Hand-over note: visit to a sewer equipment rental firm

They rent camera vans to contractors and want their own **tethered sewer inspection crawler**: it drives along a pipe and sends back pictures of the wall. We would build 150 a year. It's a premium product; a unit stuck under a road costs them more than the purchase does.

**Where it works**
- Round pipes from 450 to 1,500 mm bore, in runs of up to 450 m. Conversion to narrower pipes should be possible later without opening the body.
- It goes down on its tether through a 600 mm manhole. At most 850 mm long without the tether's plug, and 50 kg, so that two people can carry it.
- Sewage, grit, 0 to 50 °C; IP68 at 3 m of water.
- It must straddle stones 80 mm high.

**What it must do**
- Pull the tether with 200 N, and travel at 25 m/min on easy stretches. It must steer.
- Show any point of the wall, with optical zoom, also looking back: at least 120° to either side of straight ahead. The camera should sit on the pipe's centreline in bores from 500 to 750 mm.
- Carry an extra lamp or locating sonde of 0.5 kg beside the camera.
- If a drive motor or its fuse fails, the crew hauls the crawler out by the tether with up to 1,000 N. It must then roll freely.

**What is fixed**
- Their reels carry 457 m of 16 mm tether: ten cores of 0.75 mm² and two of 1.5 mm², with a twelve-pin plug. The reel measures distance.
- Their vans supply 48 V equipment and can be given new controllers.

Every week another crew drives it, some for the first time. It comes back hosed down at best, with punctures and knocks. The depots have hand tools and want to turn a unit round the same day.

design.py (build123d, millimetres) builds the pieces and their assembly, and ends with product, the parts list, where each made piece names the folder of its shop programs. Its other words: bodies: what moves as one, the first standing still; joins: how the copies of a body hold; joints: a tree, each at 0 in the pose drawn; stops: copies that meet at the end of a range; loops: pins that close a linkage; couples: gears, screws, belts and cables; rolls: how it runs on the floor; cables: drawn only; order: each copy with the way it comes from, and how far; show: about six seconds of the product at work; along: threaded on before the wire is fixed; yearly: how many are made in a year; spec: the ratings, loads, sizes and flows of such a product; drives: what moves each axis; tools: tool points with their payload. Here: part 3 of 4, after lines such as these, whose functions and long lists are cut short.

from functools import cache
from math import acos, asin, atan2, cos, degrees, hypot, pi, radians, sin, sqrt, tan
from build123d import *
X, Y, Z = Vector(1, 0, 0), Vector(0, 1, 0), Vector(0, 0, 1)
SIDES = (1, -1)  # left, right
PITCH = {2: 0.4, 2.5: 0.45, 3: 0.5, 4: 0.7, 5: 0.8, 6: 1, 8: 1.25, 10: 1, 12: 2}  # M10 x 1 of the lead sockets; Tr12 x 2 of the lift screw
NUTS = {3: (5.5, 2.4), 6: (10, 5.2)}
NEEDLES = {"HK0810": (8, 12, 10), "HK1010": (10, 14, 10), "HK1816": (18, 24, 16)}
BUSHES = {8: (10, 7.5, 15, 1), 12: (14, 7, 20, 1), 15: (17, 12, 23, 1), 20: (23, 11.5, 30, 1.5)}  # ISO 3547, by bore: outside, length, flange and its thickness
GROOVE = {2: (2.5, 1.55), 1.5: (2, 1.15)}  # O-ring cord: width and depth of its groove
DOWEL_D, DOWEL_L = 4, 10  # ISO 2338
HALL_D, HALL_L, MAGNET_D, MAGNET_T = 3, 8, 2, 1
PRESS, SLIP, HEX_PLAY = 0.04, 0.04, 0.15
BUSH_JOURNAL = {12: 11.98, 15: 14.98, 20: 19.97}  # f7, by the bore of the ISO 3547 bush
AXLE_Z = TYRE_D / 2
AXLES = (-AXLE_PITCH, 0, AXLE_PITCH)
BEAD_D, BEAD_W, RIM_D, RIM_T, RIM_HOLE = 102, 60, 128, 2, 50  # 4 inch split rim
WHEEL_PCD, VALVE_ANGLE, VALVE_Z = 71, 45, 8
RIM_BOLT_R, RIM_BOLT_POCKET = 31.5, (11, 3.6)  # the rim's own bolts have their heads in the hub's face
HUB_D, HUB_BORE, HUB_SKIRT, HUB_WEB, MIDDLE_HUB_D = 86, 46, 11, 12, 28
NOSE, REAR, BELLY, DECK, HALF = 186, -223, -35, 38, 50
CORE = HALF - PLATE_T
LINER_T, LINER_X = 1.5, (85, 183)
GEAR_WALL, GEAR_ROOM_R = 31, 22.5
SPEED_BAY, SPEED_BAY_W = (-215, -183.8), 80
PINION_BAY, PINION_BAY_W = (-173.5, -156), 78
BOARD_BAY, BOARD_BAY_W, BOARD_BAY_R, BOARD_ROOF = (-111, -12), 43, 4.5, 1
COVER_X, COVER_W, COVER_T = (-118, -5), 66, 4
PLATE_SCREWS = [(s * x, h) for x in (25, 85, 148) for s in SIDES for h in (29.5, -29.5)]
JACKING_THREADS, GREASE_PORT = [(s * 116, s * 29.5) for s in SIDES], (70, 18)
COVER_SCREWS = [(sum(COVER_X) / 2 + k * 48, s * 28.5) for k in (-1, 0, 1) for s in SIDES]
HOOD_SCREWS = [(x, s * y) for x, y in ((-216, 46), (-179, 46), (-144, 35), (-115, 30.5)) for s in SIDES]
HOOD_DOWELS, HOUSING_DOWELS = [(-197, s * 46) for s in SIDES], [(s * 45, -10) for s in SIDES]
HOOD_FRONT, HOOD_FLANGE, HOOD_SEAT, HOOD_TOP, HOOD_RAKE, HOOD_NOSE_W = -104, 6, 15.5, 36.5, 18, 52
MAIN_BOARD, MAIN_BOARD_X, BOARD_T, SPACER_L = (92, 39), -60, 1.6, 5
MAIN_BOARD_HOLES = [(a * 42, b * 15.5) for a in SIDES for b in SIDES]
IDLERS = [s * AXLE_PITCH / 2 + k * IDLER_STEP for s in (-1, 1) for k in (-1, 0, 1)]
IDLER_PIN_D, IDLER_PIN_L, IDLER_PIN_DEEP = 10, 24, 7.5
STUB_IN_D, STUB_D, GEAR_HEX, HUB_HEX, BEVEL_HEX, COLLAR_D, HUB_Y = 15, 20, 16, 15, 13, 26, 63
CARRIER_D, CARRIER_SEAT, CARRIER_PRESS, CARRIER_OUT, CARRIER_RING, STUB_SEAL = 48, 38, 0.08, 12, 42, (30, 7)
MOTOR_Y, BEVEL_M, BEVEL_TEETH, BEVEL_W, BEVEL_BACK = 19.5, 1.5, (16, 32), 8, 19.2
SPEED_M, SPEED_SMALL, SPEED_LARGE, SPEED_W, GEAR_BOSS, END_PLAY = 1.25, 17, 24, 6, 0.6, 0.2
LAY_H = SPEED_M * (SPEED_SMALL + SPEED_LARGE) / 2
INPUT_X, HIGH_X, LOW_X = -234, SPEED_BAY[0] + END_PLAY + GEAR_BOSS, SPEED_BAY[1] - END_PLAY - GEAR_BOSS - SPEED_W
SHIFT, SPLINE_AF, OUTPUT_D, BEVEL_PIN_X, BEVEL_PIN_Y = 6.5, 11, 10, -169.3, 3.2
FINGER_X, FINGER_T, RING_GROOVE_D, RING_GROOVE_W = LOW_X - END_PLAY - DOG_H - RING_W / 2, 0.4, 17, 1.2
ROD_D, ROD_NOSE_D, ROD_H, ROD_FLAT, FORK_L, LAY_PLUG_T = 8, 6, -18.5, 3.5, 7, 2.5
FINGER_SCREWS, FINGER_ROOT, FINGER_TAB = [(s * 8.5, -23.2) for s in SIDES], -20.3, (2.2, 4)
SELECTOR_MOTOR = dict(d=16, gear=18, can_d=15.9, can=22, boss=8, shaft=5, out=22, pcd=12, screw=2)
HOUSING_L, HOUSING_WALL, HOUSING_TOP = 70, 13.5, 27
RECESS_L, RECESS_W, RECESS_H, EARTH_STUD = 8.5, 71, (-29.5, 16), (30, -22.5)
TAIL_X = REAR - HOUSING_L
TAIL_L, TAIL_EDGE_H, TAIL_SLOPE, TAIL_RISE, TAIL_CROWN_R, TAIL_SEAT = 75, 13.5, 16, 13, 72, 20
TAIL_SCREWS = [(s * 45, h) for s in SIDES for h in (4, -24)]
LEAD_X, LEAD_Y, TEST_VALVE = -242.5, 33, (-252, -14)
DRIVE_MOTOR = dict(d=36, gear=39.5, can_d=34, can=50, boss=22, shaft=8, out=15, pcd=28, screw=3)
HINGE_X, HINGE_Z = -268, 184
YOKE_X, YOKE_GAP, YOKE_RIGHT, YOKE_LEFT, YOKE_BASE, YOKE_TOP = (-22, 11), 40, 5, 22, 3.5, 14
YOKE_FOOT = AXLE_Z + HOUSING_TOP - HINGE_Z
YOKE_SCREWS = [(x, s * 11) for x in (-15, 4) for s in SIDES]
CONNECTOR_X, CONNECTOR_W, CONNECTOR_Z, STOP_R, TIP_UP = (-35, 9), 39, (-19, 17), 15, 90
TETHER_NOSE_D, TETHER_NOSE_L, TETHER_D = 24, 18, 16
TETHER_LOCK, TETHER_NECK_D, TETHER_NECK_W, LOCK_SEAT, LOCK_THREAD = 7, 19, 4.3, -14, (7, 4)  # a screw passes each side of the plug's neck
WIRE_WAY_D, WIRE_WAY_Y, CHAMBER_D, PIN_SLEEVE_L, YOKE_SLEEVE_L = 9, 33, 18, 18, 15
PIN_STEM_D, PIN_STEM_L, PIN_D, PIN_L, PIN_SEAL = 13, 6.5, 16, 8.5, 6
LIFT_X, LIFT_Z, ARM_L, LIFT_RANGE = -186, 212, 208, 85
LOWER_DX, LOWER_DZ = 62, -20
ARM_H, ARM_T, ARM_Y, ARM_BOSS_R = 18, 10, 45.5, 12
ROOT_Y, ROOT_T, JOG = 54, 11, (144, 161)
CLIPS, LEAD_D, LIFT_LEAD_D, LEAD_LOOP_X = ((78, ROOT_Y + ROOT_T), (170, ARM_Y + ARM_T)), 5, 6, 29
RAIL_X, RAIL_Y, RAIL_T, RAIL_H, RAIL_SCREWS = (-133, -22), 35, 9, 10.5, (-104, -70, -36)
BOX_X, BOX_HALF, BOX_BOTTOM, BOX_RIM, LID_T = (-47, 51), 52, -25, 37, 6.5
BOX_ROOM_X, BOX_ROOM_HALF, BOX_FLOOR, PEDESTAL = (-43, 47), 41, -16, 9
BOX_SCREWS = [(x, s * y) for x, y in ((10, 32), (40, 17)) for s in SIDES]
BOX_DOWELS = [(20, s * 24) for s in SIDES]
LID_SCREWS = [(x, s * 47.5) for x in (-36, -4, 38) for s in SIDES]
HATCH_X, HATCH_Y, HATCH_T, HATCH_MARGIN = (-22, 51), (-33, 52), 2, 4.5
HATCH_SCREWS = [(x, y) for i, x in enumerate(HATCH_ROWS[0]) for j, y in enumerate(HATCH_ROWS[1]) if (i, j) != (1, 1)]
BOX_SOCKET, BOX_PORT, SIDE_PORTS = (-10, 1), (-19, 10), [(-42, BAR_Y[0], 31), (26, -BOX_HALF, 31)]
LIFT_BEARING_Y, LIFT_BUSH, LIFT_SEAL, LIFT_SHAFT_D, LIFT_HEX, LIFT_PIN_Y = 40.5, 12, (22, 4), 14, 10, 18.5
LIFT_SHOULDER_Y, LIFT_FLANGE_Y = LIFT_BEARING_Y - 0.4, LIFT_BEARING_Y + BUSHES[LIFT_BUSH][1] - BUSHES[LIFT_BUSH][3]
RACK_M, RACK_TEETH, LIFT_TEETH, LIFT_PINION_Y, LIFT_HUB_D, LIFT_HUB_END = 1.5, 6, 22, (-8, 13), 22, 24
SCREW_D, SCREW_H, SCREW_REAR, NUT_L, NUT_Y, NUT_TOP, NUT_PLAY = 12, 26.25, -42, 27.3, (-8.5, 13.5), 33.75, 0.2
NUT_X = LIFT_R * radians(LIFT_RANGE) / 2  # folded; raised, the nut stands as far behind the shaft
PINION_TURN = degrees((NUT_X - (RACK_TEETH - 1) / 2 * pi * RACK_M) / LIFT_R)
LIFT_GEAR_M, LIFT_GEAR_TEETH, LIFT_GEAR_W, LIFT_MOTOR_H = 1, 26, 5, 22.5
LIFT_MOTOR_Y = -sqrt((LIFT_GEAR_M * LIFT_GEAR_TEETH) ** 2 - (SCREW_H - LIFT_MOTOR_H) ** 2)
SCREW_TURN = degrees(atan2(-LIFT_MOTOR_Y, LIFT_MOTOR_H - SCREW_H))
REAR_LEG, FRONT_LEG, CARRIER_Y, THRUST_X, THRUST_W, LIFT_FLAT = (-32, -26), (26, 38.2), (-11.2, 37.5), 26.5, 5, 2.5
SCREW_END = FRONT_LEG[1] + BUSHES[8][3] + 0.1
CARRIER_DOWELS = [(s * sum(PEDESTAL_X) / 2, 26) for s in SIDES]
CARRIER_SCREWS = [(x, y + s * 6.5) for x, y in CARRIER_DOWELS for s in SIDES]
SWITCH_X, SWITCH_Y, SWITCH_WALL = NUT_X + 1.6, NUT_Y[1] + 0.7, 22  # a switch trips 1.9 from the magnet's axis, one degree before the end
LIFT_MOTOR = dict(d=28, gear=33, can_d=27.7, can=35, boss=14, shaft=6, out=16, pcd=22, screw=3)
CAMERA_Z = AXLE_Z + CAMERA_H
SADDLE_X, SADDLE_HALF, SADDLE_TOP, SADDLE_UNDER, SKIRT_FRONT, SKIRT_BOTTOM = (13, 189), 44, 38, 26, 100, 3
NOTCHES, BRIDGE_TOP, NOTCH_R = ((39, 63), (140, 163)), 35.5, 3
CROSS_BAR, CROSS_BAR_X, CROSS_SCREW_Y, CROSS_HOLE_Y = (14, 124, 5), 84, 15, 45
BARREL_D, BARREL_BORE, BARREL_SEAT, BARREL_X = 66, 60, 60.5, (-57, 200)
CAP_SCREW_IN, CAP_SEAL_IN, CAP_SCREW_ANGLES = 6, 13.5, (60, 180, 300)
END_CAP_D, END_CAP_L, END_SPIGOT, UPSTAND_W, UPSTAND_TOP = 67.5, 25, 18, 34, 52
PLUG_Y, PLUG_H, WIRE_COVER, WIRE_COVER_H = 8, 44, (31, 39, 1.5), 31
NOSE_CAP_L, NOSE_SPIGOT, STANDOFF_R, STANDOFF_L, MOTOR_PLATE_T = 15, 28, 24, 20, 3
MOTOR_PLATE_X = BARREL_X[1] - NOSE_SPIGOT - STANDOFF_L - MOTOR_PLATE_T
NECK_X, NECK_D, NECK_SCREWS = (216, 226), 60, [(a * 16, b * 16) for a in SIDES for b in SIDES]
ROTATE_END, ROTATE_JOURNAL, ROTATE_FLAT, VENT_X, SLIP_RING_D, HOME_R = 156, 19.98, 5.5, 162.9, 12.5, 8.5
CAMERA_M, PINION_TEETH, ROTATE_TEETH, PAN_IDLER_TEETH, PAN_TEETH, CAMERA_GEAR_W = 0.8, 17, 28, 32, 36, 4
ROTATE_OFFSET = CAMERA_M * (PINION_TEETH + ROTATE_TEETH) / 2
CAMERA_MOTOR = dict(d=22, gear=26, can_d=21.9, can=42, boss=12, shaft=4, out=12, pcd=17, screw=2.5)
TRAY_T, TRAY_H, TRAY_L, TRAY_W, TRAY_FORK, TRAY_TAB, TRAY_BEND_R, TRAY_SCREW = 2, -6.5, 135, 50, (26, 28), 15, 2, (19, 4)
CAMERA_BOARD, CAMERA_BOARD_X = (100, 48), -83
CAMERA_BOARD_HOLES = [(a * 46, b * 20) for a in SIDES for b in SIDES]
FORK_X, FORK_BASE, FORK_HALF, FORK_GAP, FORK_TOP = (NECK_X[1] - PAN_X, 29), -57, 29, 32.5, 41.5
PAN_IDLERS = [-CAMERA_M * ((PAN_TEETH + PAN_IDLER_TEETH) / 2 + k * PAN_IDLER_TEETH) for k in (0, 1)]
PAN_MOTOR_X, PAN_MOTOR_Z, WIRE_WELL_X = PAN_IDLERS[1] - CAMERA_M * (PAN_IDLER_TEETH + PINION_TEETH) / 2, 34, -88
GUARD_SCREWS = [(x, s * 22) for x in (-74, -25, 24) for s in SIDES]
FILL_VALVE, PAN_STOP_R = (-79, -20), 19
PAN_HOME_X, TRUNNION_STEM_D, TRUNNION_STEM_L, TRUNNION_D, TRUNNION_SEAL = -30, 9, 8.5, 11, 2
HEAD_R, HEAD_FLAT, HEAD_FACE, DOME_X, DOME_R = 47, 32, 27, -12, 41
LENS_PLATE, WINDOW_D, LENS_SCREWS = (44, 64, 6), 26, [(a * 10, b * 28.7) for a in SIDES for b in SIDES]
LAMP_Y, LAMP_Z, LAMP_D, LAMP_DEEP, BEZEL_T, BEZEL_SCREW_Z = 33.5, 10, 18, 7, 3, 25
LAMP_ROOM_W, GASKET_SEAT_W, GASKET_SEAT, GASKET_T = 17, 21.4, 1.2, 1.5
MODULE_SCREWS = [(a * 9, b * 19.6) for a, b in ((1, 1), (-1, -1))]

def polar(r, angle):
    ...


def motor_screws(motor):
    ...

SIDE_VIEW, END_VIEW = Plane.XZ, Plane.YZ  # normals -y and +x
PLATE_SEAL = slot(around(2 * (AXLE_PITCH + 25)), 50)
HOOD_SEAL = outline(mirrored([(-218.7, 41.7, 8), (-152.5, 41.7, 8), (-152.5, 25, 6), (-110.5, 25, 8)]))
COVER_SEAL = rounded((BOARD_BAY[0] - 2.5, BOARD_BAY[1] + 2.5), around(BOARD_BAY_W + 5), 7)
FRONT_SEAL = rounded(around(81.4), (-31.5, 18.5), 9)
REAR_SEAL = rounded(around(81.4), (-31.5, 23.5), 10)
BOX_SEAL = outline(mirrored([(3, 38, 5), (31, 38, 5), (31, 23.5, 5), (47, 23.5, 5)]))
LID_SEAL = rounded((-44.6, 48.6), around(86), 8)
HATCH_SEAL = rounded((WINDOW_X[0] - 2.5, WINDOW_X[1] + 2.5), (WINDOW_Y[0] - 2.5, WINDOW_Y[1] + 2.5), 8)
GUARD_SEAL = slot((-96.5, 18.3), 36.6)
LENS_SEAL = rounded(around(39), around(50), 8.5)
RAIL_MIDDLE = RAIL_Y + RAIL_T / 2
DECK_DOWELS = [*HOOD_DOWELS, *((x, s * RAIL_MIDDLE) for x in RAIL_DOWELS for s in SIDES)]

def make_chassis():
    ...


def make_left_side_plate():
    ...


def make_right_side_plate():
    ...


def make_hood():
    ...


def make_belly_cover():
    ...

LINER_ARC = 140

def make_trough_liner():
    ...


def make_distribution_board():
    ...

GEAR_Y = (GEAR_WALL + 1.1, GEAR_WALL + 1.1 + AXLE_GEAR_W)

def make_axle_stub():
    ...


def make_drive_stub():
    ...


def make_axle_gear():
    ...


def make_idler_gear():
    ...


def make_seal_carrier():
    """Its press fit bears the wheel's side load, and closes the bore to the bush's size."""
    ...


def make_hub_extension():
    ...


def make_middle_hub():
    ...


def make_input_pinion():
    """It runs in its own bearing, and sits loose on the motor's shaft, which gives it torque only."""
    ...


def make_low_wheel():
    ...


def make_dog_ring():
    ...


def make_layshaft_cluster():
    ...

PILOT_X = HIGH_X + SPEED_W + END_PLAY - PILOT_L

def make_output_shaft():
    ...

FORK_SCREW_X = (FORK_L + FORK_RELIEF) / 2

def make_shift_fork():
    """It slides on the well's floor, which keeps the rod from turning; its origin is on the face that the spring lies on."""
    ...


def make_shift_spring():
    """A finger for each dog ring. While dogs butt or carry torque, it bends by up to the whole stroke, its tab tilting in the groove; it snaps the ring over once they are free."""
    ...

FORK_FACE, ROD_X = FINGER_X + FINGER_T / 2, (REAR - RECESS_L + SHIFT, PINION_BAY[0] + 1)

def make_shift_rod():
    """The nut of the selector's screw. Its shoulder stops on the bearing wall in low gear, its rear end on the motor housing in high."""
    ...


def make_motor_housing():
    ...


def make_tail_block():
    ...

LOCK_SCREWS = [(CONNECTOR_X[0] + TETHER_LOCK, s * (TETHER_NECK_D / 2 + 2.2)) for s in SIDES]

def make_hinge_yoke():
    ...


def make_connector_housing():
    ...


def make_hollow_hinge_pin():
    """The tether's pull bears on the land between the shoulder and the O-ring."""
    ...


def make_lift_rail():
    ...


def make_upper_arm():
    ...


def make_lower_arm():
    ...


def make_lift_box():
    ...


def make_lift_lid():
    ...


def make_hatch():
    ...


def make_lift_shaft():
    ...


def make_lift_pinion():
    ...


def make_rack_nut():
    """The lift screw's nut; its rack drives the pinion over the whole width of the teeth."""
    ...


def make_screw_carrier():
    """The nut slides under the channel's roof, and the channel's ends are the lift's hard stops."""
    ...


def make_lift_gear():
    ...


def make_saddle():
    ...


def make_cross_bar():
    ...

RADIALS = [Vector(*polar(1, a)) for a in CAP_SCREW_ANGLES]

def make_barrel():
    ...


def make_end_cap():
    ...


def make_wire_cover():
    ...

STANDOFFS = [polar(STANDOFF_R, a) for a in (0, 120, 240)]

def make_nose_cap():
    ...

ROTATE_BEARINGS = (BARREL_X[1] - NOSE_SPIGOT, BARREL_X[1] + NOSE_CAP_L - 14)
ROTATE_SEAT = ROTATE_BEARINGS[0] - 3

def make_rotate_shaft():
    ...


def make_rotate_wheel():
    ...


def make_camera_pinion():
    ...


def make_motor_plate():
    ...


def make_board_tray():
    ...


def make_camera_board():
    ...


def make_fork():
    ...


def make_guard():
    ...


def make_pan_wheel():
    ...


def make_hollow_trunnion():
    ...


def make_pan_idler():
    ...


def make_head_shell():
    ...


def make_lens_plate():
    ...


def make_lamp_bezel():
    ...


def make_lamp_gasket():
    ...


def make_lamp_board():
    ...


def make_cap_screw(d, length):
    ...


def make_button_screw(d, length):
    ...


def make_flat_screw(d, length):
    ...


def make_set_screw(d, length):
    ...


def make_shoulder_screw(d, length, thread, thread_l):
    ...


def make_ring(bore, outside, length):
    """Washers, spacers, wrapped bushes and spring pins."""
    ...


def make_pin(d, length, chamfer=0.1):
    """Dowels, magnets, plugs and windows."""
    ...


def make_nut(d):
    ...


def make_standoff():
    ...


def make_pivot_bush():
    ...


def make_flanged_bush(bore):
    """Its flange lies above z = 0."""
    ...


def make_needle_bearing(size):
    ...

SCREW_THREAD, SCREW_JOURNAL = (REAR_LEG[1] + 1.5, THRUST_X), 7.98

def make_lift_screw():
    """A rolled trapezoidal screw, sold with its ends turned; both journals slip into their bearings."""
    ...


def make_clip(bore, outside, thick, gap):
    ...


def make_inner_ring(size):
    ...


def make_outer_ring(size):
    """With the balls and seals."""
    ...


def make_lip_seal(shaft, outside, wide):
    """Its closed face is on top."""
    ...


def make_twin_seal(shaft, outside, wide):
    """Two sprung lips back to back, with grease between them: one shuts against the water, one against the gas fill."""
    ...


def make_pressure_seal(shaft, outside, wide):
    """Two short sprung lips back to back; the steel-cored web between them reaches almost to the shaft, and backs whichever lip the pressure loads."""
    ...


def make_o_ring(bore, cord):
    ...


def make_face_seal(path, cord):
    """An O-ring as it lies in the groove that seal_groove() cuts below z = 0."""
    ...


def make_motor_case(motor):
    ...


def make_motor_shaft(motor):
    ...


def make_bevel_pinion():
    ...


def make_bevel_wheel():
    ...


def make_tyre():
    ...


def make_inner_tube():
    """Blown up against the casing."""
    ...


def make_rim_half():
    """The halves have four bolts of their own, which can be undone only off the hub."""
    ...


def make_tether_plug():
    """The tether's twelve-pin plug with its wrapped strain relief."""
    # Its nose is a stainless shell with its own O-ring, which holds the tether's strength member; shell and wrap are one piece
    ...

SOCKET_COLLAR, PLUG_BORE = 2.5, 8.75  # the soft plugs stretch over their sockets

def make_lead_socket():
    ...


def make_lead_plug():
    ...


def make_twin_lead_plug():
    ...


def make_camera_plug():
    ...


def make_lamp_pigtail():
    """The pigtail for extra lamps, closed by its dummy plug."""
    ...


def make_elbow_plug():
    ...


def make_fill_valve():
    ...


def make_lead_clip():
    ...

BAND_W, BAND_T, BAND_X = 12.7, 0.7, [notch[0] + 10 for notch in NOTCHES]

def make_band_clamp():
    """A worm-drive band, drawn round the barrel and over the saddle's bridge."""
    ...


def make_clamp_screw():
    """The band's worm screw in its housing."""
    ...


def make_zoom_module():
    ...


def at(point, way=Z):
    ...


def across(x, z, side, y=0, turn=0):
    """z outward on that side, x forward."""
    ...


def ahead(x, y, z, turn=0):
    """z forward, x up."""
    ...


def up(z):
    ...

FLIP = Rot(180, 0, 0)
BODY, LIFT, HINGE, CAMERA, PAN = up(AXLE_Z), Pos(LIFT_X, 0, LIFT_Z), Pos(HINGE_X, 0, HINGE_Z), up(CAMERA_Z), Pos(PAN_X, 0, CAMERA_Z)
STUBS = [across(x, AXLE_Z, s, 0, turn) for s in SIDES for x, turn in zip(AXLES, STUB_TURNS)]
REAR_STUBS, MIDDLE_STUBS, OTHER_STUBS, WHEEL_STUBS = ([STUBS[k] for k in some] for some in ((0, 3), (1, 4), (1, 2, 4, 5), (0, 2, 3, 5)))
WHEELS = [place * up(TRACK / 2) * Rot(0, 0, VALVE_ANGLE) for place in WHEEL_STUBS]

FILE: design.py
IDLER_AXES = [across(x, AXLE_Z, s) for s in SIDES for x in IDLERS]
MOTOR_AXES = [ahead(0, s * MOTOR_Y, AXLE_Z) for s in SIDES]
LAY_AXES = [ahead(0, s * MOTOR_Y, AXLE_Z + LAY_H) for s in SIDES]
BEVEL_WHEELS = [across(AXLES[0], AXLE_Z, s, MOTOR_Y, 90) * FLIP for s in SIDES]
ROD_AXIS = ahead(0, 0, AXLE_Z + ROD_H)
SPRING_X = FINGER_X - FINGER_T / 2
MAIN_BOARD_AT = BODY * Pos(MAIN_BOARD_X, 0, BOARD_ROOF - SPACER_L) * FLIP
CONNECTOR_AXIS = ahead(HINGE_X, 0, HINGE_Z)
HOUSING_SOCKETS = [Pos(LEAD_X, s * LEAD_Y, AXLE_Z + HOUSING_TOP) for s in SIDES]
BOX_SOCKET_AT = LIFT * Pos(BOX_X[0], *BOX_SOCKET) * ahead(0, 0, 0) * FLIP
ARM_AXES = [across(LIFT_X, LIFT_Z, s) for s in SIDES]
LOWER_AXES = [across(LIFT_X + LOWER_DX, LIFT_Z + LOWER_DZ, s) for s in SIDES]
PIVOTS = [*LOWER_AXES, *(place * Pos(ARM_L, 0, 0) for place in ARM_AXES + LOWER_AXES)]
SCREW_AXIS, LIFT_PINION_AT, HATCH_AT = ahead(LIFT_X, 0, LIFT_Z + SCREW_H, SCREW_TURN), ARM_AXES[0] * Rot(0, 0, PINION_TURN), LIFT * up(BOX_RIM + LID_T)
LIFT_MOTOR_AXIS = ahead(LIFT_X, LIFT_MOTOR_Y, LIFT_Z + LIFT_MOTOR_H)
LIFT_GEARS = [place * up(REAR_LEG[0] - 0.5 - LIFT_GEAR_W) for place in (SCREW_AXIS, LIFT_MOTOR_AXIS * Rot(0, 0, SCREW_TURN + 180 / LIFT_GEAR_TEETH))]
BARREL_AXIS = ahead(0, 0, CAMERA_Z)
CAP_SOCKETS = [ahead(BARREL_X[0], s * PLUG_Y, CAMERA_Z + PLUG_H) for s in SIDES]
ROTATE_MOTOR_AT, PAN_MOTOR_AT = ahead(MOTOR_PLATE_X, 0, CAMERA_Z - ROTATE_OFFSET, 180), PAN * Pos(PAN_MOTOR_X, 0, PAN_MOTOR_Z)
CAMERA_MOTORS = [ROTATE_MOTOR_AT, PAN_MOTOR_AT]
ROTATE_WHEEL_AT = BARREL_AXIS * up(ROTATE_SEAT - 7.5) * FLIP
TRAY_AT = CAMERA * Pos(MOTOR_PLATE_X, 0, TRAY_H)
TRAY_POSTS = [TRAY_AT * Pos(CAMERA_BOARD_X + x, y, TRAY_T) for x, y in CAMERA_BOARD_HOLES]
ARMS_OF_FORK = [PAN, PAN * FLIP]
FACE = PAN * END_VIEW.offset(HEAD_FACE).location
BEZELS = [FACE, FACE * Rot(0, 0, 180)]
DOWELS = [*(BODY * Pos(x, y, DECK) for x, y in DECK_DOWELS), *(BODY * at((REAR, y, h), X) for y, h in HOUSING_DOWELS),
          *(LIFT * Pos(x, y, BOX_BOTTOM) for x, y in BOX_DOWELS), *(LIFT * Pos(x, y, PEDESTAL) for x, y in CARRIER_DOWELS)]
EARTH_AT = BODY * at((REAR - HOUSING_WALL, *EARTH_STUD), -X)
HOME_FACE = ROTATE_END - 0.2

if __name__ == "__main__":
    tyre, tube, rim, lead_socket, valve = make_tyre(), make_inner_tube(), make_rim_half(), make_lead_socket(), make_fill_valve()
    drive_case, drive_shaft, camera_case, camera_shaft = (make(motor) for motor in (DRIVE_MOTOR, CAMERA_MOTOR) for make in (make_motor_case, make_motor_shaft))
    bevel_pinion, bevel_wheel, bush, band, lead_clip = make_bevel_pinion(), make_bevel_wheel(), make_pivot_bush(), make_band_clamp(), make_lead_clip()
    plate_seal, guard_seal, standoff, lamp_board = make_face_seal(PLATE_SEAL, 2), make_face_seal(GUARD_SEAL, 1.5), make_standoff(), make_lamp_board()
    assembly = Compound(children=[
        BODY * make_chassis(),  # Chassis-1
        BODY * Pos(0, CORE, 0) * make_left_side_plate(),  # Left side plate-1
        BODY * Pos(0, -CORE, 0) * make_right_side_plate(),  # Right side plate-1
        *[across(0, AXLE_Z, s, CORE) * FLIP * plate_seal for s in SIDES],  # Side plate O-ring
        *[BODY * at((x, s * (CORE + 2), h), s * Y) * make_cap_screw(4, 8) for s in SIDES for x, h in PLATE_SCREWS],  # Side plate screw
        *[BODY * at((GREASE_PORT[0], s * HALF, GREASE_PORT[1]), s * Y) * make_set_screw(6, 6) for s in SIDES],  # Grease plug
        *[place * up(-DOWEL_L / 2) * make_pin(DOWEL_D, DOWEL_L, 0.4) for place in DOWELS],  # Locating dowel
        BODY * up(DECK) * make_hood(),  # Hood-1
        BODY * up(DECK) * FLIP * make_face_seal(HOOD_SEAL, 2),  # Hood O-ring-1
        *[BODY * Pos(x, y, DECK + HOOD_FLANGE) * make_cap_screw(4, 12) for x, y in HOOD_SCREWS],  # Hood screw
        BODY * up(BELLY + COVER_T) * make_belly_cover(),  # Belly cover-1
        BODY * up(BELLY + COVER_T) * make_face_seal(COVER_SEAL, 1.5),  # Belly O-ring-1
        *[BODY * at((x, y, BELLY), -Z) * make_flat_screw(3, 8) for x, y in COVER_SCREWS],  # Belly screw
        CAMERA * Pos(sum(LINER_X) / 2, 0, 0) * Rot(-90 - LINER_ARC / 2, 0, 0) * make_trough_liner(),  # Trough liner-1
        MAIN_BOARD_AT * make_distribution_board(),  # Distribution board-1
        *[MAIN_BOARD_AT * Pos(x, y, -SPACER_L) * make_ring(3.2, 6, SPACER_L) for x, y in MAIN_BOARD_HOLES],  # Board spacer
        *[MAIN_BOARD_AT * Pos(x, y, BOARD_T) * make_cap_screw(3, 12) for x, y in MAIN_BOARD_HOLES],  # Board screw
        # side trains
        *[place * make_drive_stub() for place in REAR_STUBS],  # Drive stub
        *[place * make_axle_stub() for place in OTHER_STUBS],  # Axle stub
        *[place * up(GEAR_Y[0]) * make_axle_gear() for place in STUBS],  # Axle gear
        *[place * up(GEAR_WALL) * make_flanged_bush(STUB_IN_D) for place in STUBS],  # Inboard bush
        *[place * up(CORE) * make_seal_carrier() for place in STUBS],  # Seal carrier
        *[place * up(HALF - 0.4) * make_o_ring(CARRIER_RING, 1.5) for place in STUBS],  # Carrier O-ring
        *[place * up(CORE + 1) * FLIP * make_flanged_bush(STUB_D) for place in STUBS],  # Outboard bush
        *[place * up(HALF + CARRIER_OUT - STUB_SEAL[1]) * make_twin_seal(BUSH_JOURNAL[STUB_D], *STUB_SEAL) for place in STUBS],  # Stub seal
        *[place * up(GEAR_WALL - IDLER_PIN_DEEP) * make_pin(IDLER_PIN_D, IDLER_PIN_L, 0.6) for place in IDLER_AXES],  # Idler pin
        *[place * up(GEAR_Y[0]) * make_idler_gear() for place in IDLER_AXES],  # Idler gear
        *[place * up(GEAR_Y[0] + 0.4) * make_needle_bearing("HK1010") for place in IDLER_AXES],  # Idler bearing
        # wheels
        *[place * up(HUB_Y) * make_hub_extension() for place in WHEEL_STUBS],  # Hub extension
        *[place * up(HUB_Y) * make_middle_hub() for place in MIDDLE_STUBS],  # Middle hub
        *[place * up(HUB_Y + HUB_WEB) * make_ring(6.6, 22, 2) for place in STUBS],  # Hub washer
        *[place * up(HUB_Y + HUB_WEB + 2) * make_cap_screw(6, 12) for place in STUBS],  # Hub screw
        *[place * tyre for place in WHEELS],  # Tyre
        *[place * tube for place in WHEELS],  # Inner tube
        *[place * side * rim for side in (Pos(), FLIP) for place in WHEELS],  # Rim half
        *[place * Pos(*polar(RIM_BOLT_R, 90 * k), -RIM_T) * FLIP * make_button_screw(6, 12) for place in WHEELS for k in range(4)],  # Rim screw

        *[place * Pos(*polar(RIM_BOLT_R, 90 * k), RIM_T) * Rot(0, 0, 90 * k + 30) * make_nut(6) for place in WHEELS for k in range(4)],  # Rim nut
        *[place * Pos(*polar(WHEEL_PCD / 2, VALVE_ANGLE + 90 * k), RIM_T) * make_button_screw(8, 16) for place in WHEELS for k in range(4)],  # Wheel screw
        # motors and two-speed gearboxes
        *[place * up(REAR - HOUSING_WALL) * drive_case for place in MOTOR_AXES],  # Drive motor
        *[place * up(REAR - HOUSING_WALL) * Rot(0, 0, 180) * drive_shaft for place in MOTOR_AXES],  # Drive motor shaft
        *[place * Pos(x, y, REAR - RECESS_L) * make_flat_screw(3, 10) for place in MOTOR_AXES for x, y in motor_screws(DRIVE_MOTOR)],  # Drive motor screw
        *[place * up(INPUT_X) * Rot(0, 0, 180) * make_input_pinion() for place in MOTOR_AXES],  # Input pinion
        *[place * up(SPEED_BAY[0] - 0.1) * FLIP * make_needle_bearing("HK1816") for place in MOTOR_AXES],  # Input bearing
        *[place * up(PILOT_X - 0.1) * make_needle_bearing("HK0810") for place in MOTOR_AXES],  # Pilot bearing
        *[place * up(HIGH_X) * make_layshaft_cluster() for place in LAY_AXES],  # Layshaft cluster
        *[place * up(x) * make_needle_bearing("HK0810") for place in LAY_AXES for x in (SPEED_BAY[0] + 0.7, SPEED_BAY[1] - 10.7)],  # Layshaft bearing
        *[place * up(REAR + LAY_PLUG_T) * make_pin(8, 45, 0.6) for place in LAY_AXES],  # Layshaft pin
        *[place * up(REAR) * make_pin(7.9, LAY_PLUG_T, 0.2) for place in LAY_AXES],  # Layshaft plug
        *[place * up(LOW_X) * make_low_wheel() for place in MOTOR_AXES],  # Low wheel
        *[place * up(LOW_X + GEAR_BOSS / 2) * make_ring(OUTPUT_D + SLIP, OUTPUT_D + 2, SPEED_W) for place in MOTOR_AXES],  # Low wheel bush
        *[place * up(FINGER_X) * make_dog_ring() for place in MOTOR_AXES],  # Dog ring
        *[place * up(PILOT_X) * make_output_shaft() for place in MOTOR_AXES],  # Output shaft
        *[place * up(SPEED_BAY[1] + 0.15) * make_needle_bearing("HK1010") for place in MOTOR_AXES],  # Output bearing
        *[place * up(PINION_BAY[0]) * make_ring(OUTPUT_D + 0.25, 18, 1) for place in MOTOR_AXES],  # Thrust washer
        *[place * up(AXLES[0]) * FLIP * bevel_pinion for place in MOTOR_AXES],  # Bevel pinion
        *[place * at((-9, 0, BEVEL_PIN_X), X) * make_pin(3, 18, 0.3) for place in MOTOR_AXES],  # Bevel pinion pin
        *[place * bevel_wheel for place in BEVEL_WHEELS],  # Bevel wheel
        *[Pos(AXLES[0], s * BEVEL_PIN_Y, AXLE_Z - 12) * make_ring(1.8, 3, 24) for s in SIDES],  # Bevel wheel pin
        BODY * Pos(FORK_FACE, 0, 0) * make_shift_fork(),  # Shift fork-1
        BODY * END_VIEW.offset(SPRING_X).location * make_shift_spring(),  # Shift spring-1
        *[BODY * at((SPRING_X, y, h), -X) * make_cap_screw(3, 6) for y, h in FINGER_SCREWS],  # Shift spring screw
        ROD_AXIS * make_shift_rod(),  # Shift rod-1
        ROD_AXIS * at((ROD_FLAT + 4, 0, FORK_FACE + FORK_SCREW_X), X) * make_set_screw(3, 4),  # Fork set screw-1
        ROD_AXIS * up(REAR - HOUSING_WALL) * make_motor_case(SELECTOR_MOTOR),  # Selector motor-1
        ROD_AXIS * up(REAR - HOUSING_WALL) * make_motor_shaft(SELECTOR_MOTOR),  # Selector motor shaft-1
        *[ROD_AXIS * Pos(x, y, REAR - RECESS_L) * make_flat_screw(2, 8) for x, y in motor_screws(SELECTOR_MOTOR)],  # Selector motor screw
        # tail and tether connector
        BODY * Pos(REAR, 0, 0) * make_motor_housing(),  # Motor housing-1
        EARTH_AT * make_ring(3.2, 6.5, 0.5),  # Earth tag-1
        EARTH_AT * up(0.5) * make_cap_screw(3, 5),  # Earth screw-1
        BODY * END_VIEW.offset(REAR).location * make_face_seal(FRONT_SEAL, 1.5),  # Housing O-ring-1
        BODY * END_VIEW.offset(TAIL_X).location * Rot(0, 180, 0) * make_face_seal(REAR_SEAL, 1.5),  # Tail O-ring-1
        BODY * Pos(TAIL_X, 0, 0) * make_tail_block(),  # Tail block-1
        *[BODY * at((TAIL_X - TAIL_SEAT, y, h), -X) * make_cap_screw(4, 100) for y, h in TAIL_SCREWS],  # Tail screw
        BODY * at((TEST_VALVE[0], HALF, TEST_VALVE[1]), Y) * valve,  # Fill valve-1
        HINGE * make_hinge_yoke(),  # Hinge yoke-1
        HINGE * Pos(0, WIRE_WAY_Y, YOKE_FOOT - 0.4) * make_o_ring(WIRE_WAY_D + 2, 1.5),  # Yoke O-ring-1
        *[HINGE * Pos(x, y, YOKE_FOOT + YOKE_BASE) * make_flat_screw(4, 10) for x, y in YOKE_SCREWS],  # Yoke screw
        across(HINGE_X, HINGE_Z, 1, YOKE_GAP / 2 + YOKE_LEFT - 4) * make_pin(CHAMBER_D - 0.1, 4, 0.4),  # Yoke plug-1
        HINGE * make_connector_housing(),  # Connector housing-1
        across(HINGE_X, HINGE_Z, 1, CONNECTOR_W / 2) * make_hollow_hinge_pin(),  # Hollow hinge pin-1
        across(HINGE_X, HINGE_Z, 1, CONNECTOR_W / 2 + PIN_SEAL) * make_o_ring(PIN_D - SLIP - 2 * GROOVE[1.5][1], 1.5),  # Hinge O-ring-1
        across(HINGE_X, HINGE_Z, 1, CONNECTOR_W / 2 + PIN_L - PIN_SLEEVE_L) * make_ring(WIRE_WAY_D - 1, WIRE_WAY_D - 0.05, PIN_SLEEVE_L),  # Hinge sleeve-1
        HINGE * Pos(0, WIRE_WAY_Y, YOKE_FOOT) * make_ring(WIRE_WAY_D - 1, WIRE_WAY_D - 0.05, YOKE_SLEEVE_L),  # Yoke sleeve-1
        across(HINGE_X, HINGE_Z, -1, CONNECTOR_W / 2) * make_shoulder_screw(6, 6, 5, 8),  # Hinge screw-1
        across(HINGE_X - STOP_R, HINGE_Z, -1, YOKE_GAP / 2 + YOKE_RIGHT) * make_cap_screw(5, 8),  # Hinge stop screw-1
        CONNECTOR_AXIS * up(CONNECTOR_X[0] + TETHER_NOSE_L) * make_pin(17.9, 8, 0.4),  # Tether socket-1
        HINGE * make_tether_plug(),  # Tether plug-1
        *[HINGE * at((x, y, LOCK_SEAT), -Z) * make_cap_screw(4, 25) for x, y in LOCK_SCREWS],  # Tether lock screw
        *[place * lead_socket for place in (HOUSING_SOCKETS[0], BOX_SOCKET_AT, CAP_SOCKETS[0])],  # Lead socket
        *[place * lead_socket for place in (HOUSING_SOCKETS[1], CAP_SOCKETS[1])],  # Camera socket
        HOUSING_SOCKETS[0] * up(SOCKET_COLLAR) * make_lead_plug(),  # Lift lead plug-1
        HOUSING_SOCKETS[1] * up(SOCKET_COLLAR) * make_twin_lead_plug(),  # Camera lead plug-1
        BOX_SOCKET_AT * up(SOCKET_COLLAR) * make_elbow_plug(),  # Elbow plug-1
        CAP_SOCKETS[0] * up(SOCKET_COLLAR) * make_lamp_pigtail(),  # Lamp pigtail-1
        CAP_SOCKETS[1] * up(SOCKET_COLLAR) * make_camera_plug(),  # Camera plug-1
        # lift
        LIFT * make_lift_box(),  # Lift box-1
        LIFT * up(BOX_BOTTOM) * FLIP * make_face_seal(BOX_SEAL, 1.5),  # Box O-ring-1
        *[LIFT * Pos(x, y, BOX_FLOOR) * make_cap_screw(5, 16) for x, y in BOX_SCREWS],  # Box screw
        LIFT * up(BOX_RIM) * make_lift_lid(),  # Lift lid-1
        LIFT * up(BOX_RIM) * FLIP * make_face_seal(LID_SEAL, 1.5),  # Lid O-ring-1
        *[HATCH_AT * Pos(x, y, 0) * make_flat_screw(3, 12) for x, y in LID_SCREWS],  # Lid screw
        HATCH_AT * make_hatch(),  # Hatch-1
        HATCH_AT * make_face_seal(HATCH_SEAL, 1.5),  # Hatch O-ring-1
        *[HATCH_AT * Pos(x, y, HATCH_T) * make_flat_screw(2.5, 5) for x, y in HATCH_SCREWS],  # Hatch screw
        *[LIFT * place * make_set_screw(5, 5) for place in (*(at(port, -Y) for port in SIDE_PORTS), at((BOX_X[1], *BOX_PORT), X))],  # Port screw
        ARM_AXES[0] * make_lift_shaft(),  # Lift shaft-1
        LIFT_PINION_AT * make_lift_pinion(),  # Lift pinion-1
        LIFT_PINION_AT * at((0, -LIFT_HUB_D / 2, LIFT_PIN_Y), Y) * make_pin(5, LIFT_HUB_D, 0.4),  # Lift pinion pin-1
        *[place * up(LIFT_FLANGE_Y) * make_flanged_bush(LIFT_BUSH) for place in ARM_AXES],  # Lift bearing
        *[place * up(BOX_HALF) * FLIP * make_lip_seal(BUSH_JOURNAL[LIFT_BUSH], *LIFT_SEAL) for place in ARM_AXES],  # Lift seal
        LIFT * make_screw_carrier(),  # Screw carrier-1
        *[LIFT * Pos(x, y, PEDESTAL + 8) * make_cap_screw(4, 16) for x, y in CARRIER_SCREWS],  # Carrier screw
        *[LIFT * at((s * SWITCH_X, SWITCH_Y, SCREW_H), Y) * make_pin(HALL_D, HALL_L) for s in SIDES],  # Limit switch
        LIFT * Pos(NUT_X, 0, 0) * make_rack_nut(),  # Rack nut-1
        LIFT * at((NUT_X, NUT_Y[1], SCREW_H), -Y) * make_pin(MAGNET_D, MAGNET_T),  # Limit magnet-1
        SCREW_AXIS * make_lift_screw(),  # Lift screw-1
        SCREW_AXIS * up(REAR_LEG[0]) * make_outer_ring("698"),  # Screw bearing-1
        SCREW_AXIS * up(REAR_LEG[0]) * make_inner_ring("698"),  # Screw bearing ring-1
        SCREW_AXIS * up(THRUST_X + 1.52) * make_ring(8.2, 16, THRUST_W - 1.52),  # Screw thrust bearing-1
        SCREW_AXIS * up(THRUST_X) * make_ring(8, 15.8, 1.5),  # Screw thrust bearing ring-1
        SCREW_AXIS * up(FRONT_LEG[1]) * make_flanged_bush(8),  # Screw bush-1
        SCREW_AXIS * up(SCREW_END) * make_ring(5.3, 15, 1.2),  # End washer-1
        SCREW_AXIS * up(SCREW_END + 1.2) * make_cap_screw(5, 10),  # End screw-1
        LIFT_MOTOR_AXIS * up(REAR_LEG[1]) * FLIP * make_motor_case(LIFT_MOTOR),  # Lift motor-1
        LIFT_GEARS[1] * up(REAR_LEG[1] - REAR_LEG[0] + 0.5 + LIFT_GEAR_W) * FLIP * make_motor_shaft(LIFT_MOTOR),  # Lift motor shaft-1
        *[LIFT_MOTOR_AXIS * Pos(x, y, REAR_LEG[0]) * FLIP * make_flat_screw(3, 10) for x, y in motor_screws(LIFT_MOTOR)],  # Lift motor screw
        *[place * make_lift_gear() for place in LIFT_GEARS],  # Lift gear
        *[place * at((LIFT_FLAT + 4, 0, -2.5), X) * make_set_screw(3, 4) for place in LIFT_GEARS],  # Lift gear set screw
        *[BODY * Pos(0, s * RAIL_MIDDLE, DECK) * make_lift_rail() for s in SIDES],  # Lift rail
        *[BODY * Pos(x, s * RAIL_MIDDLE, DECK + RAIL_H) * make_cap_screw(4, 20) for s in SIDES for x in RAIL_SCREWS],  # Rail screw
        *[place * make_upper_arm() for place in ARM_AXES],  # Upper arm
        *[place * up(ROOT_Y + ROOT_T) * make_ring(5.3, 15, 1.2) for place in ARM_AXES],  # Arm washer
        *[place * up(ROOT_Y + ROOT_T + 1.2) * make_cap_screw(5, 10) for place in ARM_AXES],  # Arm screw
        *[place * up(ARM_Y) * make_lower_arm() for place in LOWER_AXES],  # Lower arm
        *[place * up(ARM_Y) * bush for place in PIVOTS],  # Pivot bush
        *[place * up(SADDLE_HALF) * make_shoulder_screw(8, 12, 6, 9) for place in PIVOTS],  # Pivot screw
        *[LIFT * Pos(x, -y, 0) * lead_clip for x, y in CLIPS],  # Lead clip
        *[LIFT * at((x, -y - 1.2, 0), -Y) * make_button_screw(4, 8) for x, y in CLIPS],  # Lead clip screw
        CAMERA * make_saddle(),  # Saddle-1
        CAMERA * Pos(CROSS_BAR_X, 0, SADDLE_TOP) * make_cross_bar(),  # Cross bar-1
        *[CAMERA * Pos(CROSS_BAR_X, s * CROSS_SCREW_Y, SADDLE_TOP + CROSS_BAR[2]) * make_flat_screw(4, 10) for s in SIDES],  # Cross bar screw
        *[CAMERA * Pos(x, 0, 0) * band for x in BAND_X],  # Band clamp
        *[CAMERA * Pos(x, 0, BRIDGE_TOP + BAND_T) * make_clamp_screw() for x in BAND_X],  # Clamp screw
        # camera barrel
        BARREL_AXIS * up(BARREL_X[0]) * make_barrel(),  # Barrel-1
        BARREL_AXIS * up(BARREL_X[0]) * make_end_cap(),  # End cap-1
        BARREL_AXIS * Pos(WIRE_COVER_H, 0, BARREL_X[0] - END_CAP_L) * make_wire_cover(),  # Wire cover-1
        BARREL_AXIS * up(BARREL_X[1]) * make_nose_cap(),  # Nose cap-1
        *[BARREL_AXIS * up(x) * make_o_ring(BARREL_SEAT - 2 * GROOVE[2][1], 2) for x in (BARREL_X[0] + CAP_SEAL_IN, BARREL_X[1] - CAP_SEAL_IN)],  # Cap O-ring
        *[BARREL_AXIS * at(way * BARREL_D / 2 + Z * x, way) * make_flat_screw(3, 6) for x in (BARREL_X[0] + CAP_SCREW_IN, BARREL_X[1] - CAP_SCREW_IN) for way in RADIALS],  # Cap screw
        *[BARREL_AXIS * up(x) * make_outer_ring("6804") for x in ROTATE_BEARINGS],  # Rotate bearing
        *[BARREL_AXIS * up(x) * make_inner_ring("6804") for x in ROTATE_BEARINGS],  # Rotate bearing ring
        BARREL_AXIS * up(ROTATE_BEARINGS[1] + 7) * make_pressure_seal(22, 35, 7),  # Rotate seal-1
        BARREL_AXIS * up(NECK_X[1]) * make_rotate_shaft(),  # Rotate shaft-1
        BARREL_AXIS * up(ROTATE_BEARINGS[0] - 1.3) * make_clip(19, 23.5, 1.2, 3),  # Rotate circlip-1
        ROTATE_WHEEL_AT * make_rotate_wheel(),  # Rotate wheel-1
        ROTATE_WHEEL_AT * at((ROTATE_FLAT + 4, 0, -3.75), X) * make_set_screw(4, 4),  # Rotate set screw-1
        ROTATE_WHEEL_AT * Pos(HOME_R, 0, 5 - MAGNET_T) * make_pin(MAGNET_D, MAGNET_T),  # Home magnet-1
        *[BARREL_AXIS * Pos(x, y, ROTATE_BEARINGS[0]) * FLIP * standoff for x, y in STANDOFFS],  # Standoff
        BARREL_AXIS * up(MOTOR_PLATE_X) * make_motor_plate(),  # Motor plate-1
        *[BARREL_AXIS * Pos(x, y, MOTOR_PLATE_X) * FLIP * make_cap_screw(3, 8) for x, y in STANDOFFS],  # Motor plate screw
        BARREL_AXIS * Pos(HOME_R, 0, HOME_FACE - HALL_L) * make_pin(HALL_D, HALL_L),  # Home sensor-1
        BARREL_AXIS * up(MOTOR_PLATE_X + MOTOR_PLATE_T - 20) * make_pin(SLIP_RING_D, 20, 0.3),  # Slip ring-1
        BARREL_AXIS * up(MOTOR_PLATE_X + MOTOR_PLATE_T + 0.05) * make_pin(6.9, 10, 0.3),  # Slip ring rotor-1
        *[place * camera_case for place in CAMERA_MOTORS],  # Camera motor
        *[place * camera_shaft for place in CAMERA_MOTORS],  # Camera motor shaft
        *[place * Pos(x, y, 3) * make_cap_screw(2.5, 6) for place in CAMERA_MOTORS for x, y in motor_screws(CAMERA_MOTOR)],  # Camera motor screw
        *[place * up(CAMERA_MOTOR["out"] - CAMERA_GEAR_W) * make_camera_pinion() for place in CAMERA_MOTORS],  # Camera pinion
        TRAY_AT * make_board_tray(),  # Board tray-1
        *[CAMERA * at((MOTOR_PLATE_X - TRAY_T, s * TRAY_SCREW[0], TRAY_SCREW[1]), -X) * make_cap_screw(3, 5) for s in SIDES],  # Tray screw
        TRAY_AT * Pos(CAMERA_BOARD_X, 0, TRAY_T + SPACER_L) * make_camera_board(),  # Camera board-1
        *[place * make_ring(3.2, 6, SPACER_L) for place in TRAY_POSTS],  # Board spacer
        *[place * up(SPACER_L + BOARD_T) * make_cap_screw(3, 12) for place in TRAY_POSTS],  # Board screw
        *[place * up(-TRAY_T - NUTS[3][1]) * make_nut(3) for place in TRAY_POSTS],  # Board nut
        # fork and head
        PAN * make_fork(),  # Fork-1
        BARREL_AXIS * up(NECK_X[1] + 0.4) * make_o_ring(21, 1.5),  # Neck O-ring-1
        *[CAMERA * at((NECK_X[0] + 4.2, y, z), -X) * make_cap_screw(4, 12) for y, z in NECK_SCREWS],  # Neck screw
        PAN * at((FILL_VALVE[0], -FORK_HALF, FILL_VALVE[1]), -Y) * valve,  # Fill valve-2
        *[place * up(FORK_TOP) * make_guard() for place in ARMS_OF_FORK],  # Guard
        *[place * up(FORK_TOP) * FLIP * guard_seal for place in ARMS_OF_FORK],  # Guard O-ring
        *[place * Pos(x, y, FORK_TOP + 3) * make_cap_screw(3, 10) for place in ARMS_OF_FORK for x, y in GUARD_SCREWS],  # Guard screw
        *[place * up(FORK_TOP - 5) * make_outer_ring("6801") for place in ARMS_OF_FORK],  # Pan bearing
        *[place * up(FORK_TOP - 5) * make_inner_ring("6801") for place in ARMS_OF_FORK],  # Pan bearing ring
        *[place * up(HEAD_FLAT + TRUNNION_SEAL) * make_o_ring(TRUNNION_D - SLIP - 2 * GROOVE[1.5][1], 1.5) for place in ARMS_OF_FORK],  # Trunnion O-ring
        PAN * up(HEAD_FLAT) * Rot(0, 0, 180 / PAN_TEETH) * make_pan_wheel(),  # Pan wheel-1
        PAN * FLIP * up(HEAD_FLAT) * make_hollow_trunnion(),  # Hollow trunnion-1
        *[PAN * Pos(x, 0, FORK_TOP + 0.5) * Rot(0, 0, k * 180 / PAN_IDLER_TEETH) * make_pan_idler() for k, x in enumerate(PAN_IDLERS)],  # Pan idler
        *[PAN * Pos(x, 0, FORK_TOP - 5.5) * make_pin(4, 10, 0.3) for x in PAN_IDLERS],  # Pan idler pin
        PAN * Pos(-PAN_STOP_R, 0, -HEAD_FLAT - 8) * make_pin(3, 10, 0.3),  # Pan stop pin-1
        PAN * Pos(PAN_HOME_X, 0, -FORK_GAP - HALL_L) * make_pin(HALL_D, HALL_L),  # Home sensor-2
        PAN * Pos(PAN_HOME_X, 0, 0.2 - HEAD_FLAT) * make_pin(MAGNET_D, MAGNET_T),  # Home magnet-2
        PAN * make_head_shell(),  # Head shell-1
        FACE * make_lens_plate(),  # Lens plate-1
        FACE * FLIP * make_face_seal(LENS_SEAL, 1.5),  # Lens O-ring-1
        *[FACE * Pos(x, y, LENS_PLATE[2] - 2.5) * make_cap_screw(2.5, 8) for x, y in LENS_SCREWS],  # Lens plate screw
        FACE * up(LENS_PLATE[2] - 3) * make_pin(WINDOW_D, 3, 0.2),  # Lens window-1
        FACE * make_zoom_module(),  # Zoom camera module-1
        *[FACE * Pos(x, y, -2) * FLIP * make_cap_screw(2.5, 5) for x, y in MODULE_SCREWS],  # Module screw
        *[place * make_lamp_bezel() for place in BEZELS],  # Lamp bezel
        *[place * Pos(LAMP_Y, 0, -GASKET_SEAT) * Rot(0, 0, 90) * make_lamp_gasket() for place in BEZELS],  # Lamp gasket
        *[place * Pos(LAMP_Y, s * BEZEL_SCREW_Z, BEZEL_T) * make_button_screw(2.5, 8) for place in BEZELS for s in SIDES],  # Bezel screw
        *[place * Pos(LAMP_Y, s * LAMP_Z, BEZEL_T - 2) * make_pin(LAMP_D, 2, 0.2) for place in BEZELS for s in SIDES],  # Lamp window
        *[place * Pos(LAMP_Y, 0, -LAMP_DEEP) * Rot(0, 0, 90) * lamp_board for place in BEZELS],  # Lamp board
    ])


def made(name, material, finish, **more):
    return {name: {"folder": name.lower().replace(" ", "_"), "material": material, "finish": finish, **more}}


def bought(name, what, material="stainless steel 304", finish="stainless steel", **more):
    return {name: {"bought": what, "material": material, "finish": finish, **more}}


def screws(*rows, locked=False):
    return {name: {"bought": size + " with thread lock" * locked, "material": "stainless steel 304", "finish": "stainless steel"} for name, size in rows}


def bearing(name, size):
    what = {"F8-16M": "thrust ball bearing F8-16M, 8 x 16 x 5"}.get(size, f"BEARING {size}")
    return {piece: {"bought": what, "material": "bearing steel 100Cr6", "finish": "steel"} for piece in (name, name + " ring")}


def needles(name, size):
    return bought(name, "drawn cup needle bearing {}, {} x {} x {}".format(size, *NEEDLES[size]), "bearing steel 100Cr6", "steel")


def flanged_bush(name, bore):
    return bought(name, "wrapped flanged bush {} x {} x {}, flange {} x {}, bronze and PTFE".format(bore, *BUSHES[bore]), BRONZE, "bronze")


def rubber(name, what):
    return bought(name, what, "rubber NBR", "black rubber")


def thread(male, d, start, end):
    return {"male": male, "d": d, "pitch": PITCH[d], "from": list(start), "to": list(end)}


def gear_motor(name, what, motor, grams, **shaft):
    taps = [thread(False, motor["screw"], (x, y, 0), (x, y, -6)) for x, y in motor_screws(motor)]
    return bought(name, what, "steel", "grey zinc steel", grams=grams, threads=taps) | bought(name + " shaft", what, "steel C45", "steel", grams=round(0.14 * motor["shaft"] ** 2), **shaft)


def one(name, k=1):
    return f"{name}-{k}"


def some(name, first, last=None):
    """Copies first to last, or the first so many."""
    return [one(name, k) for k in (range(first, last + 1) if last else range(1, first + 1))]


def ones(*names):
    return [one(name) for name in names]


def put(copies, way=Z, travel=60, **more):
    return {"put": [copies] if isinstance(copies, str) else copies, "from": list(way), "travel": travel, **more}


def put_by(copy, *path):
    return {"put": [copy], "path": [list(move) for move in path]}


def group(name, steps, way=Z, travel=100):
    return [{"group": name, "steps": steps}, put("@" + name, way, travel)]


def race(name, k=1):
    return [one(name, k), one(name + " ring", k)]


def hinge(name, on, point, axis, **more):
    return {"name": name, "type": "hinge", "on": on, "moves": name, "at": list(point), "axis": list(axis), **more}


def slide(name, on, point, axis, travel, **more):
    return {"name": name, "type": "slide", "on": on, "moves": name, "at": list(point), "axis": list(axis), "range": list(travel), **more}


def gears(follows, drive, ratio, *between):
    return {"follows": follows, "drive": drive, "ratio": ratio, "between": list(between)}


def via(body, place, *points):
    """Points (x, y, z, direction) of a cable, given from a place on that body."""
    return [[body, list(place.position + point[:3]), list(Vector(point[3]).normalized())] for point in points]


def cable(d, finish, *stretches):
    return {"d": d, "finish": finish, "through": [point for stretch in stretches for point in stretch]}


BRASS, ALUMINIUM, STAINLESS, GEAR_STEEL, BRONZE = "brass C360", "aluminium 6061-T6", "stainless steel 303", "case-hardening steel 16MnCr5", "phosphor bronze"
BRIGHT, BLACK, YELLOW = "aluminium", "black anodised", "#e8cc10 plastic"
TYRE = "pneumatic tyre 4.10-4, knobby tread, with inner tube, 267 x 100, 135 kg"
HOSE_CLAMP = "worm-drive hose clamp 60 to 80, 12.7 wide, stainless"
SLIP_RING, HALL_SWITCH = "capsule slip ring 12.5 mm, 18 ways, 2 A, gold contacts", "Hall switch in a 3 x 8 sleeve, 5 V, trips at 10 mT"

pieces = {
    **made("Chassis", BRASS, "brass"), **made("Left side plate", BRASS, "brass"), **made("Right side plate", BRASS, "brass"), **made("Hood", BRASS, "brass"), **made("Belly cover", BRASS, "brass"),
    **made("Trough liner", "rubber NBR", "black rubber"), **made("Lamp gasket", "rubber NBR", "black rubber"),
    **made("Drive stub", "stainless steel 420", "stainless steel"), **made("Axle stub", "stainless steel 420", "stainless steel"), **made("Seal carrier", STAINLESS, "stainless steel"),
    **made("Axle gear", GEAR_STEEL, "hardened steel"), **made("Idler gear", GEAR_STEEL, "hardened steel"),
    **made("Hub extension", ALUMINIUM, BRIGHT), **made("Middle hub", STAINLESS, "stainless steel"),
    **made("Input pinion", GEAR_STEEL, "hardened steel"), **made("Layshaft cluster", GEAR_STEEL, "hardened steel"), **made("Low wheel", GEAR_STEEL, "hardened steel"), **made("Dog ring", GEAR_STEEL, "hardened steel"),
    **made("Output shaft", GEAR_STEEL, "hardened steel"), **made("Shift fork", BRONZE, "bronze"), **made("Shift spring", "spring steel", "steel", flexible=True), **made("Shift rod", BRONZE, "bronze"),
    **made("Motor housing", ALUMINIUM, BRIGHT), **made("Tail block", ALUMINIUM, BRIGHT), **made("Hinge yoke", ALUMINIUM, BRIGHT),
    **made("Connector housing", STAINLESS, "stainless steel"), **made("Hollow hinge pin", STAINLESS, "stainless steel"),
    **made("Lift box", ALUMINIUM, BRIGHT), **made("Lift lid", ALUMINIUM, BRIGHT), **made("Lift rail", ALUMINIUM, BRIGHT), **made("Upper arm", ALUMINIUM, BRIGHT), **made("Lower arm", ALUMINIUM, BRIGHT),
    **made("Lift shaft", "stainless steel 420", "stainless steel"), **made("Lift pinion", GEAR_STEEL, "hardened steel"), **made("Rack nut", BRONZE, "bronze"), **made("Screw carrier", ALUMINIUM, BRIGHT),
    **made("Hatch", "aluminium 5052-H32", BRIGHT), **made("Lift gear", BRASS, "brass"), **made("Saddle", ALUMINIUM, BRIGHT), **made("Cross bar", ALUMINIUM, BRIGHT),
    **made("Barrel", "stainless steel 304", "stainless steel"), **made("End cap", ALUMINIUM, BLACK), **made("Wire cover", "aluminium 5052-H32", BLACK), **made("Nose cap", ALUMINIUM, BRIGHT),

    **made("Rotate shaft", STAINLESS, "blackened steel"), **made("Rotate wheel", BRASS, "brass"), **made("Camera pinion", STAINLESS, "stainless steel"),
    **made("Motor plate", ALUMINIUM, BRIGHT), **made("Board tray", "aluminium 5052-H32", BRIGHT),
    **made("Fork", ALUMINIUM, BLACK), **made("Guard", ALUMINIUM, BRIGHT), **made("Pan wheel", STAINLESS, "stainless steel"), **made("Hollow trunnion", STAINLESS, "stainless steel"), **made("Pan idler", BRASS, "brass"),
    **made("Head shell", ALUMINIUM, BLACK), **made("Lens plate", ALUMINIUM, BLACK), **made("Lamp bezel", ALUMINIUM, BRIGHT),
    **made("Distribution board", "FR4", "green"), **made("Camera board", "FR4", "green"), **made("Lamp board", "FR4", "white"),
    **bought("Tyre", TYRE, "rubber", "black rubber", grams=1200), **bought("Inner tube", TYRE, "butyl rubber", "black rubber", grams=190, flexible=True),
    **bought("Rim half", "pressed steel half of a split rim, 4 inch, 4 holes on 71 and 4 for its own bolts", "steel DC01", "black paint", grams=300),
    **gear_motor("Drive motor", "planetary gear motor 36 mm, 48 V, 75 W, 108:1, 72 rpm, 6 N m, keyed shaft", DRIVE_MOTOR, 430),
    **gear_motor("Lift motor", "planetary gear motor 28 mm, 48 V, 15 W, 100:1, 62 rpm, 1.6 N m, encoder", LIFT_MOTOR, 190),
    **gear_motor("Selector motor", "spindle gear motor 16 mm, 5 V, 0.8 W, 100 rpm, M5 lead screw, 80 N, encoder", SELECTOR_MOTOR, 32, threads=[thread(True, 5, (0, 0, 2), (0, 0, SELECTOR_MOTOR["out"]))]),
    **gear_motor("Camera motor", "planetary gear motor 22 mm, 12 V, 3 W, 455:1, 13 rpm, 0.8 N m, slip clutch, encoder", CAMERA_MOTOR, 95),
    **bought("Bevel pinion", "straight bevel gear, module 1.5, 16 teeth, bore 10, hardened teeth", GEAR_STEEL, "hardened steel"),
    **bought("Bevel wheel", "straight bevel gear, module 1.5, 32 teeth, hexagon bore 13, hardened teeth", GEAR_STEEL, "hardened steel"),
    **bought("Lift screw", "trapezoidal lead screw Tr12 x 2, rolled, with turned ends", "steel C45", "steel",
             threads=[thread(True, SCREW_D, *((0, 0, x) for x in SCREW_THREAD)), thread(False, 5, (0, 0, SCREW_END), (0, 0, SCREW_END - 10.5))]),
    **flanged_bush("Lift bearing", LIFT_BUSH), **bearing("Screw bearing", "698"), **bearing("Screw thrust bearing", "F8-16M"), **bearing("Rotate bearing", "6804"), **bearing("Pan bearing", "6801"),
    **needles("Input bearing", "HK1816"), **needles("Pilot bearing", "HK0810"), **needles("Layshaft bearing", "HK0810"), **needles("Output bearing", "HK1010"), **needles("Idler bearing", "HK1010"),
    **flanged_bush("Inboard bush", STUB_IN_D), **flanged_bush("Outboard bush", STUB_D), **flanged_bush("Screw bush", 8), **bought("Pivot bush", "flanged plain bush 8 x 10 x 10, flange 15", BRONZE, "bronze"),
    **bought("Low wheel bush", "wrapped plain bush 10 x 12 x 6, bronze and PTFE", BRONZE, "bronze"), **bought("Thrust washer", "thrust washer 10 x 18 x 1, bronze and PTFE", BRONZE, "bronze"),
    **rubber("Stub seal", "rotary shaft seal 20 x 30 x 7, two sprung lips back to back, NBR"), **rubber("Lift seal", "rotary shaft seal 12 x 22 x 4, double lip, NBR"),
    **rubber("Rotate seal", "rotary shaft seal 22 x 35 x 7, pressure type for 5 bar, two short sprung lips back to back on a stainless support, NBR"), **rubber("Hatch O-ring", "O-ring 70 x 1.5, NBR"),
    **rubber("Side plate O-ring", "O-ring 225 x 2, NBR"), **rubber("Hood O-ring", "O-ring 112 x 2, NBR"), **rubber("Belly O-ring", "O-ring 91 x 1.5, NBR"), **rubber("Housing O-ring", "O-ring 77 x 1.5, NBR"),
    **rubber("Tail O-ring", "O-ring 80 x 1.5, NBR"), **rubber("Lid O-ring", "O-ring 108 x 1.5, NBR"), **rubber("Guard O-ring", "O-ring 84 x 1.5, NBR"), **rubber("Lens O-ring", "O-ring 50 x 1.5, NBR"),
    **rubber("Cap O-ring", "O-ring 57 x 2, NBR"), **rubber("Neck O-ring", "O-ring 21 x 1.5, NBR"), **rubber("Yoke O-ring", "O-ring 11 x 1.5, NBR"),
    **rubber("Hinge O-ring", "O-ring 13.5 x 1.5, NBR"), **rubber("Trunnion O-ring", "O-ring 8.5 x 1.5, NBR"), **rubber("Carrier O-ring", "O-ring 42 x 1.5, NBR"), **rubber("Box O-ring", "O-ring 69 x 1.5, NBR"),
    **screws(("Side plate screw", "ISO4762 M4x8"), ("Hood screw", "ISO4762 M4x12"), ("Belly screw", "ISO10642 M3x8"), ("Board screw", "ISO4762 M3x12"), ("Lid screw", "ISO10642 M3x12"),
             ("Lead clip screw", "ISO7380 M4x8"), ("Cross bar screw", "ISO10642 M4x10"), ("Cap screw", "ISO10642 M3x6"), ("Guard screw", "ISO4762 M3x10"), ("Lens plate screw", "ISO4762 M2.5x8"),
             ("Bezel screw", "ISO7380 M2.5x8"), ("Hatch screw", "ISO10642 M2.5x5"), ("Earth screw", "ISO4762 M3x5")),
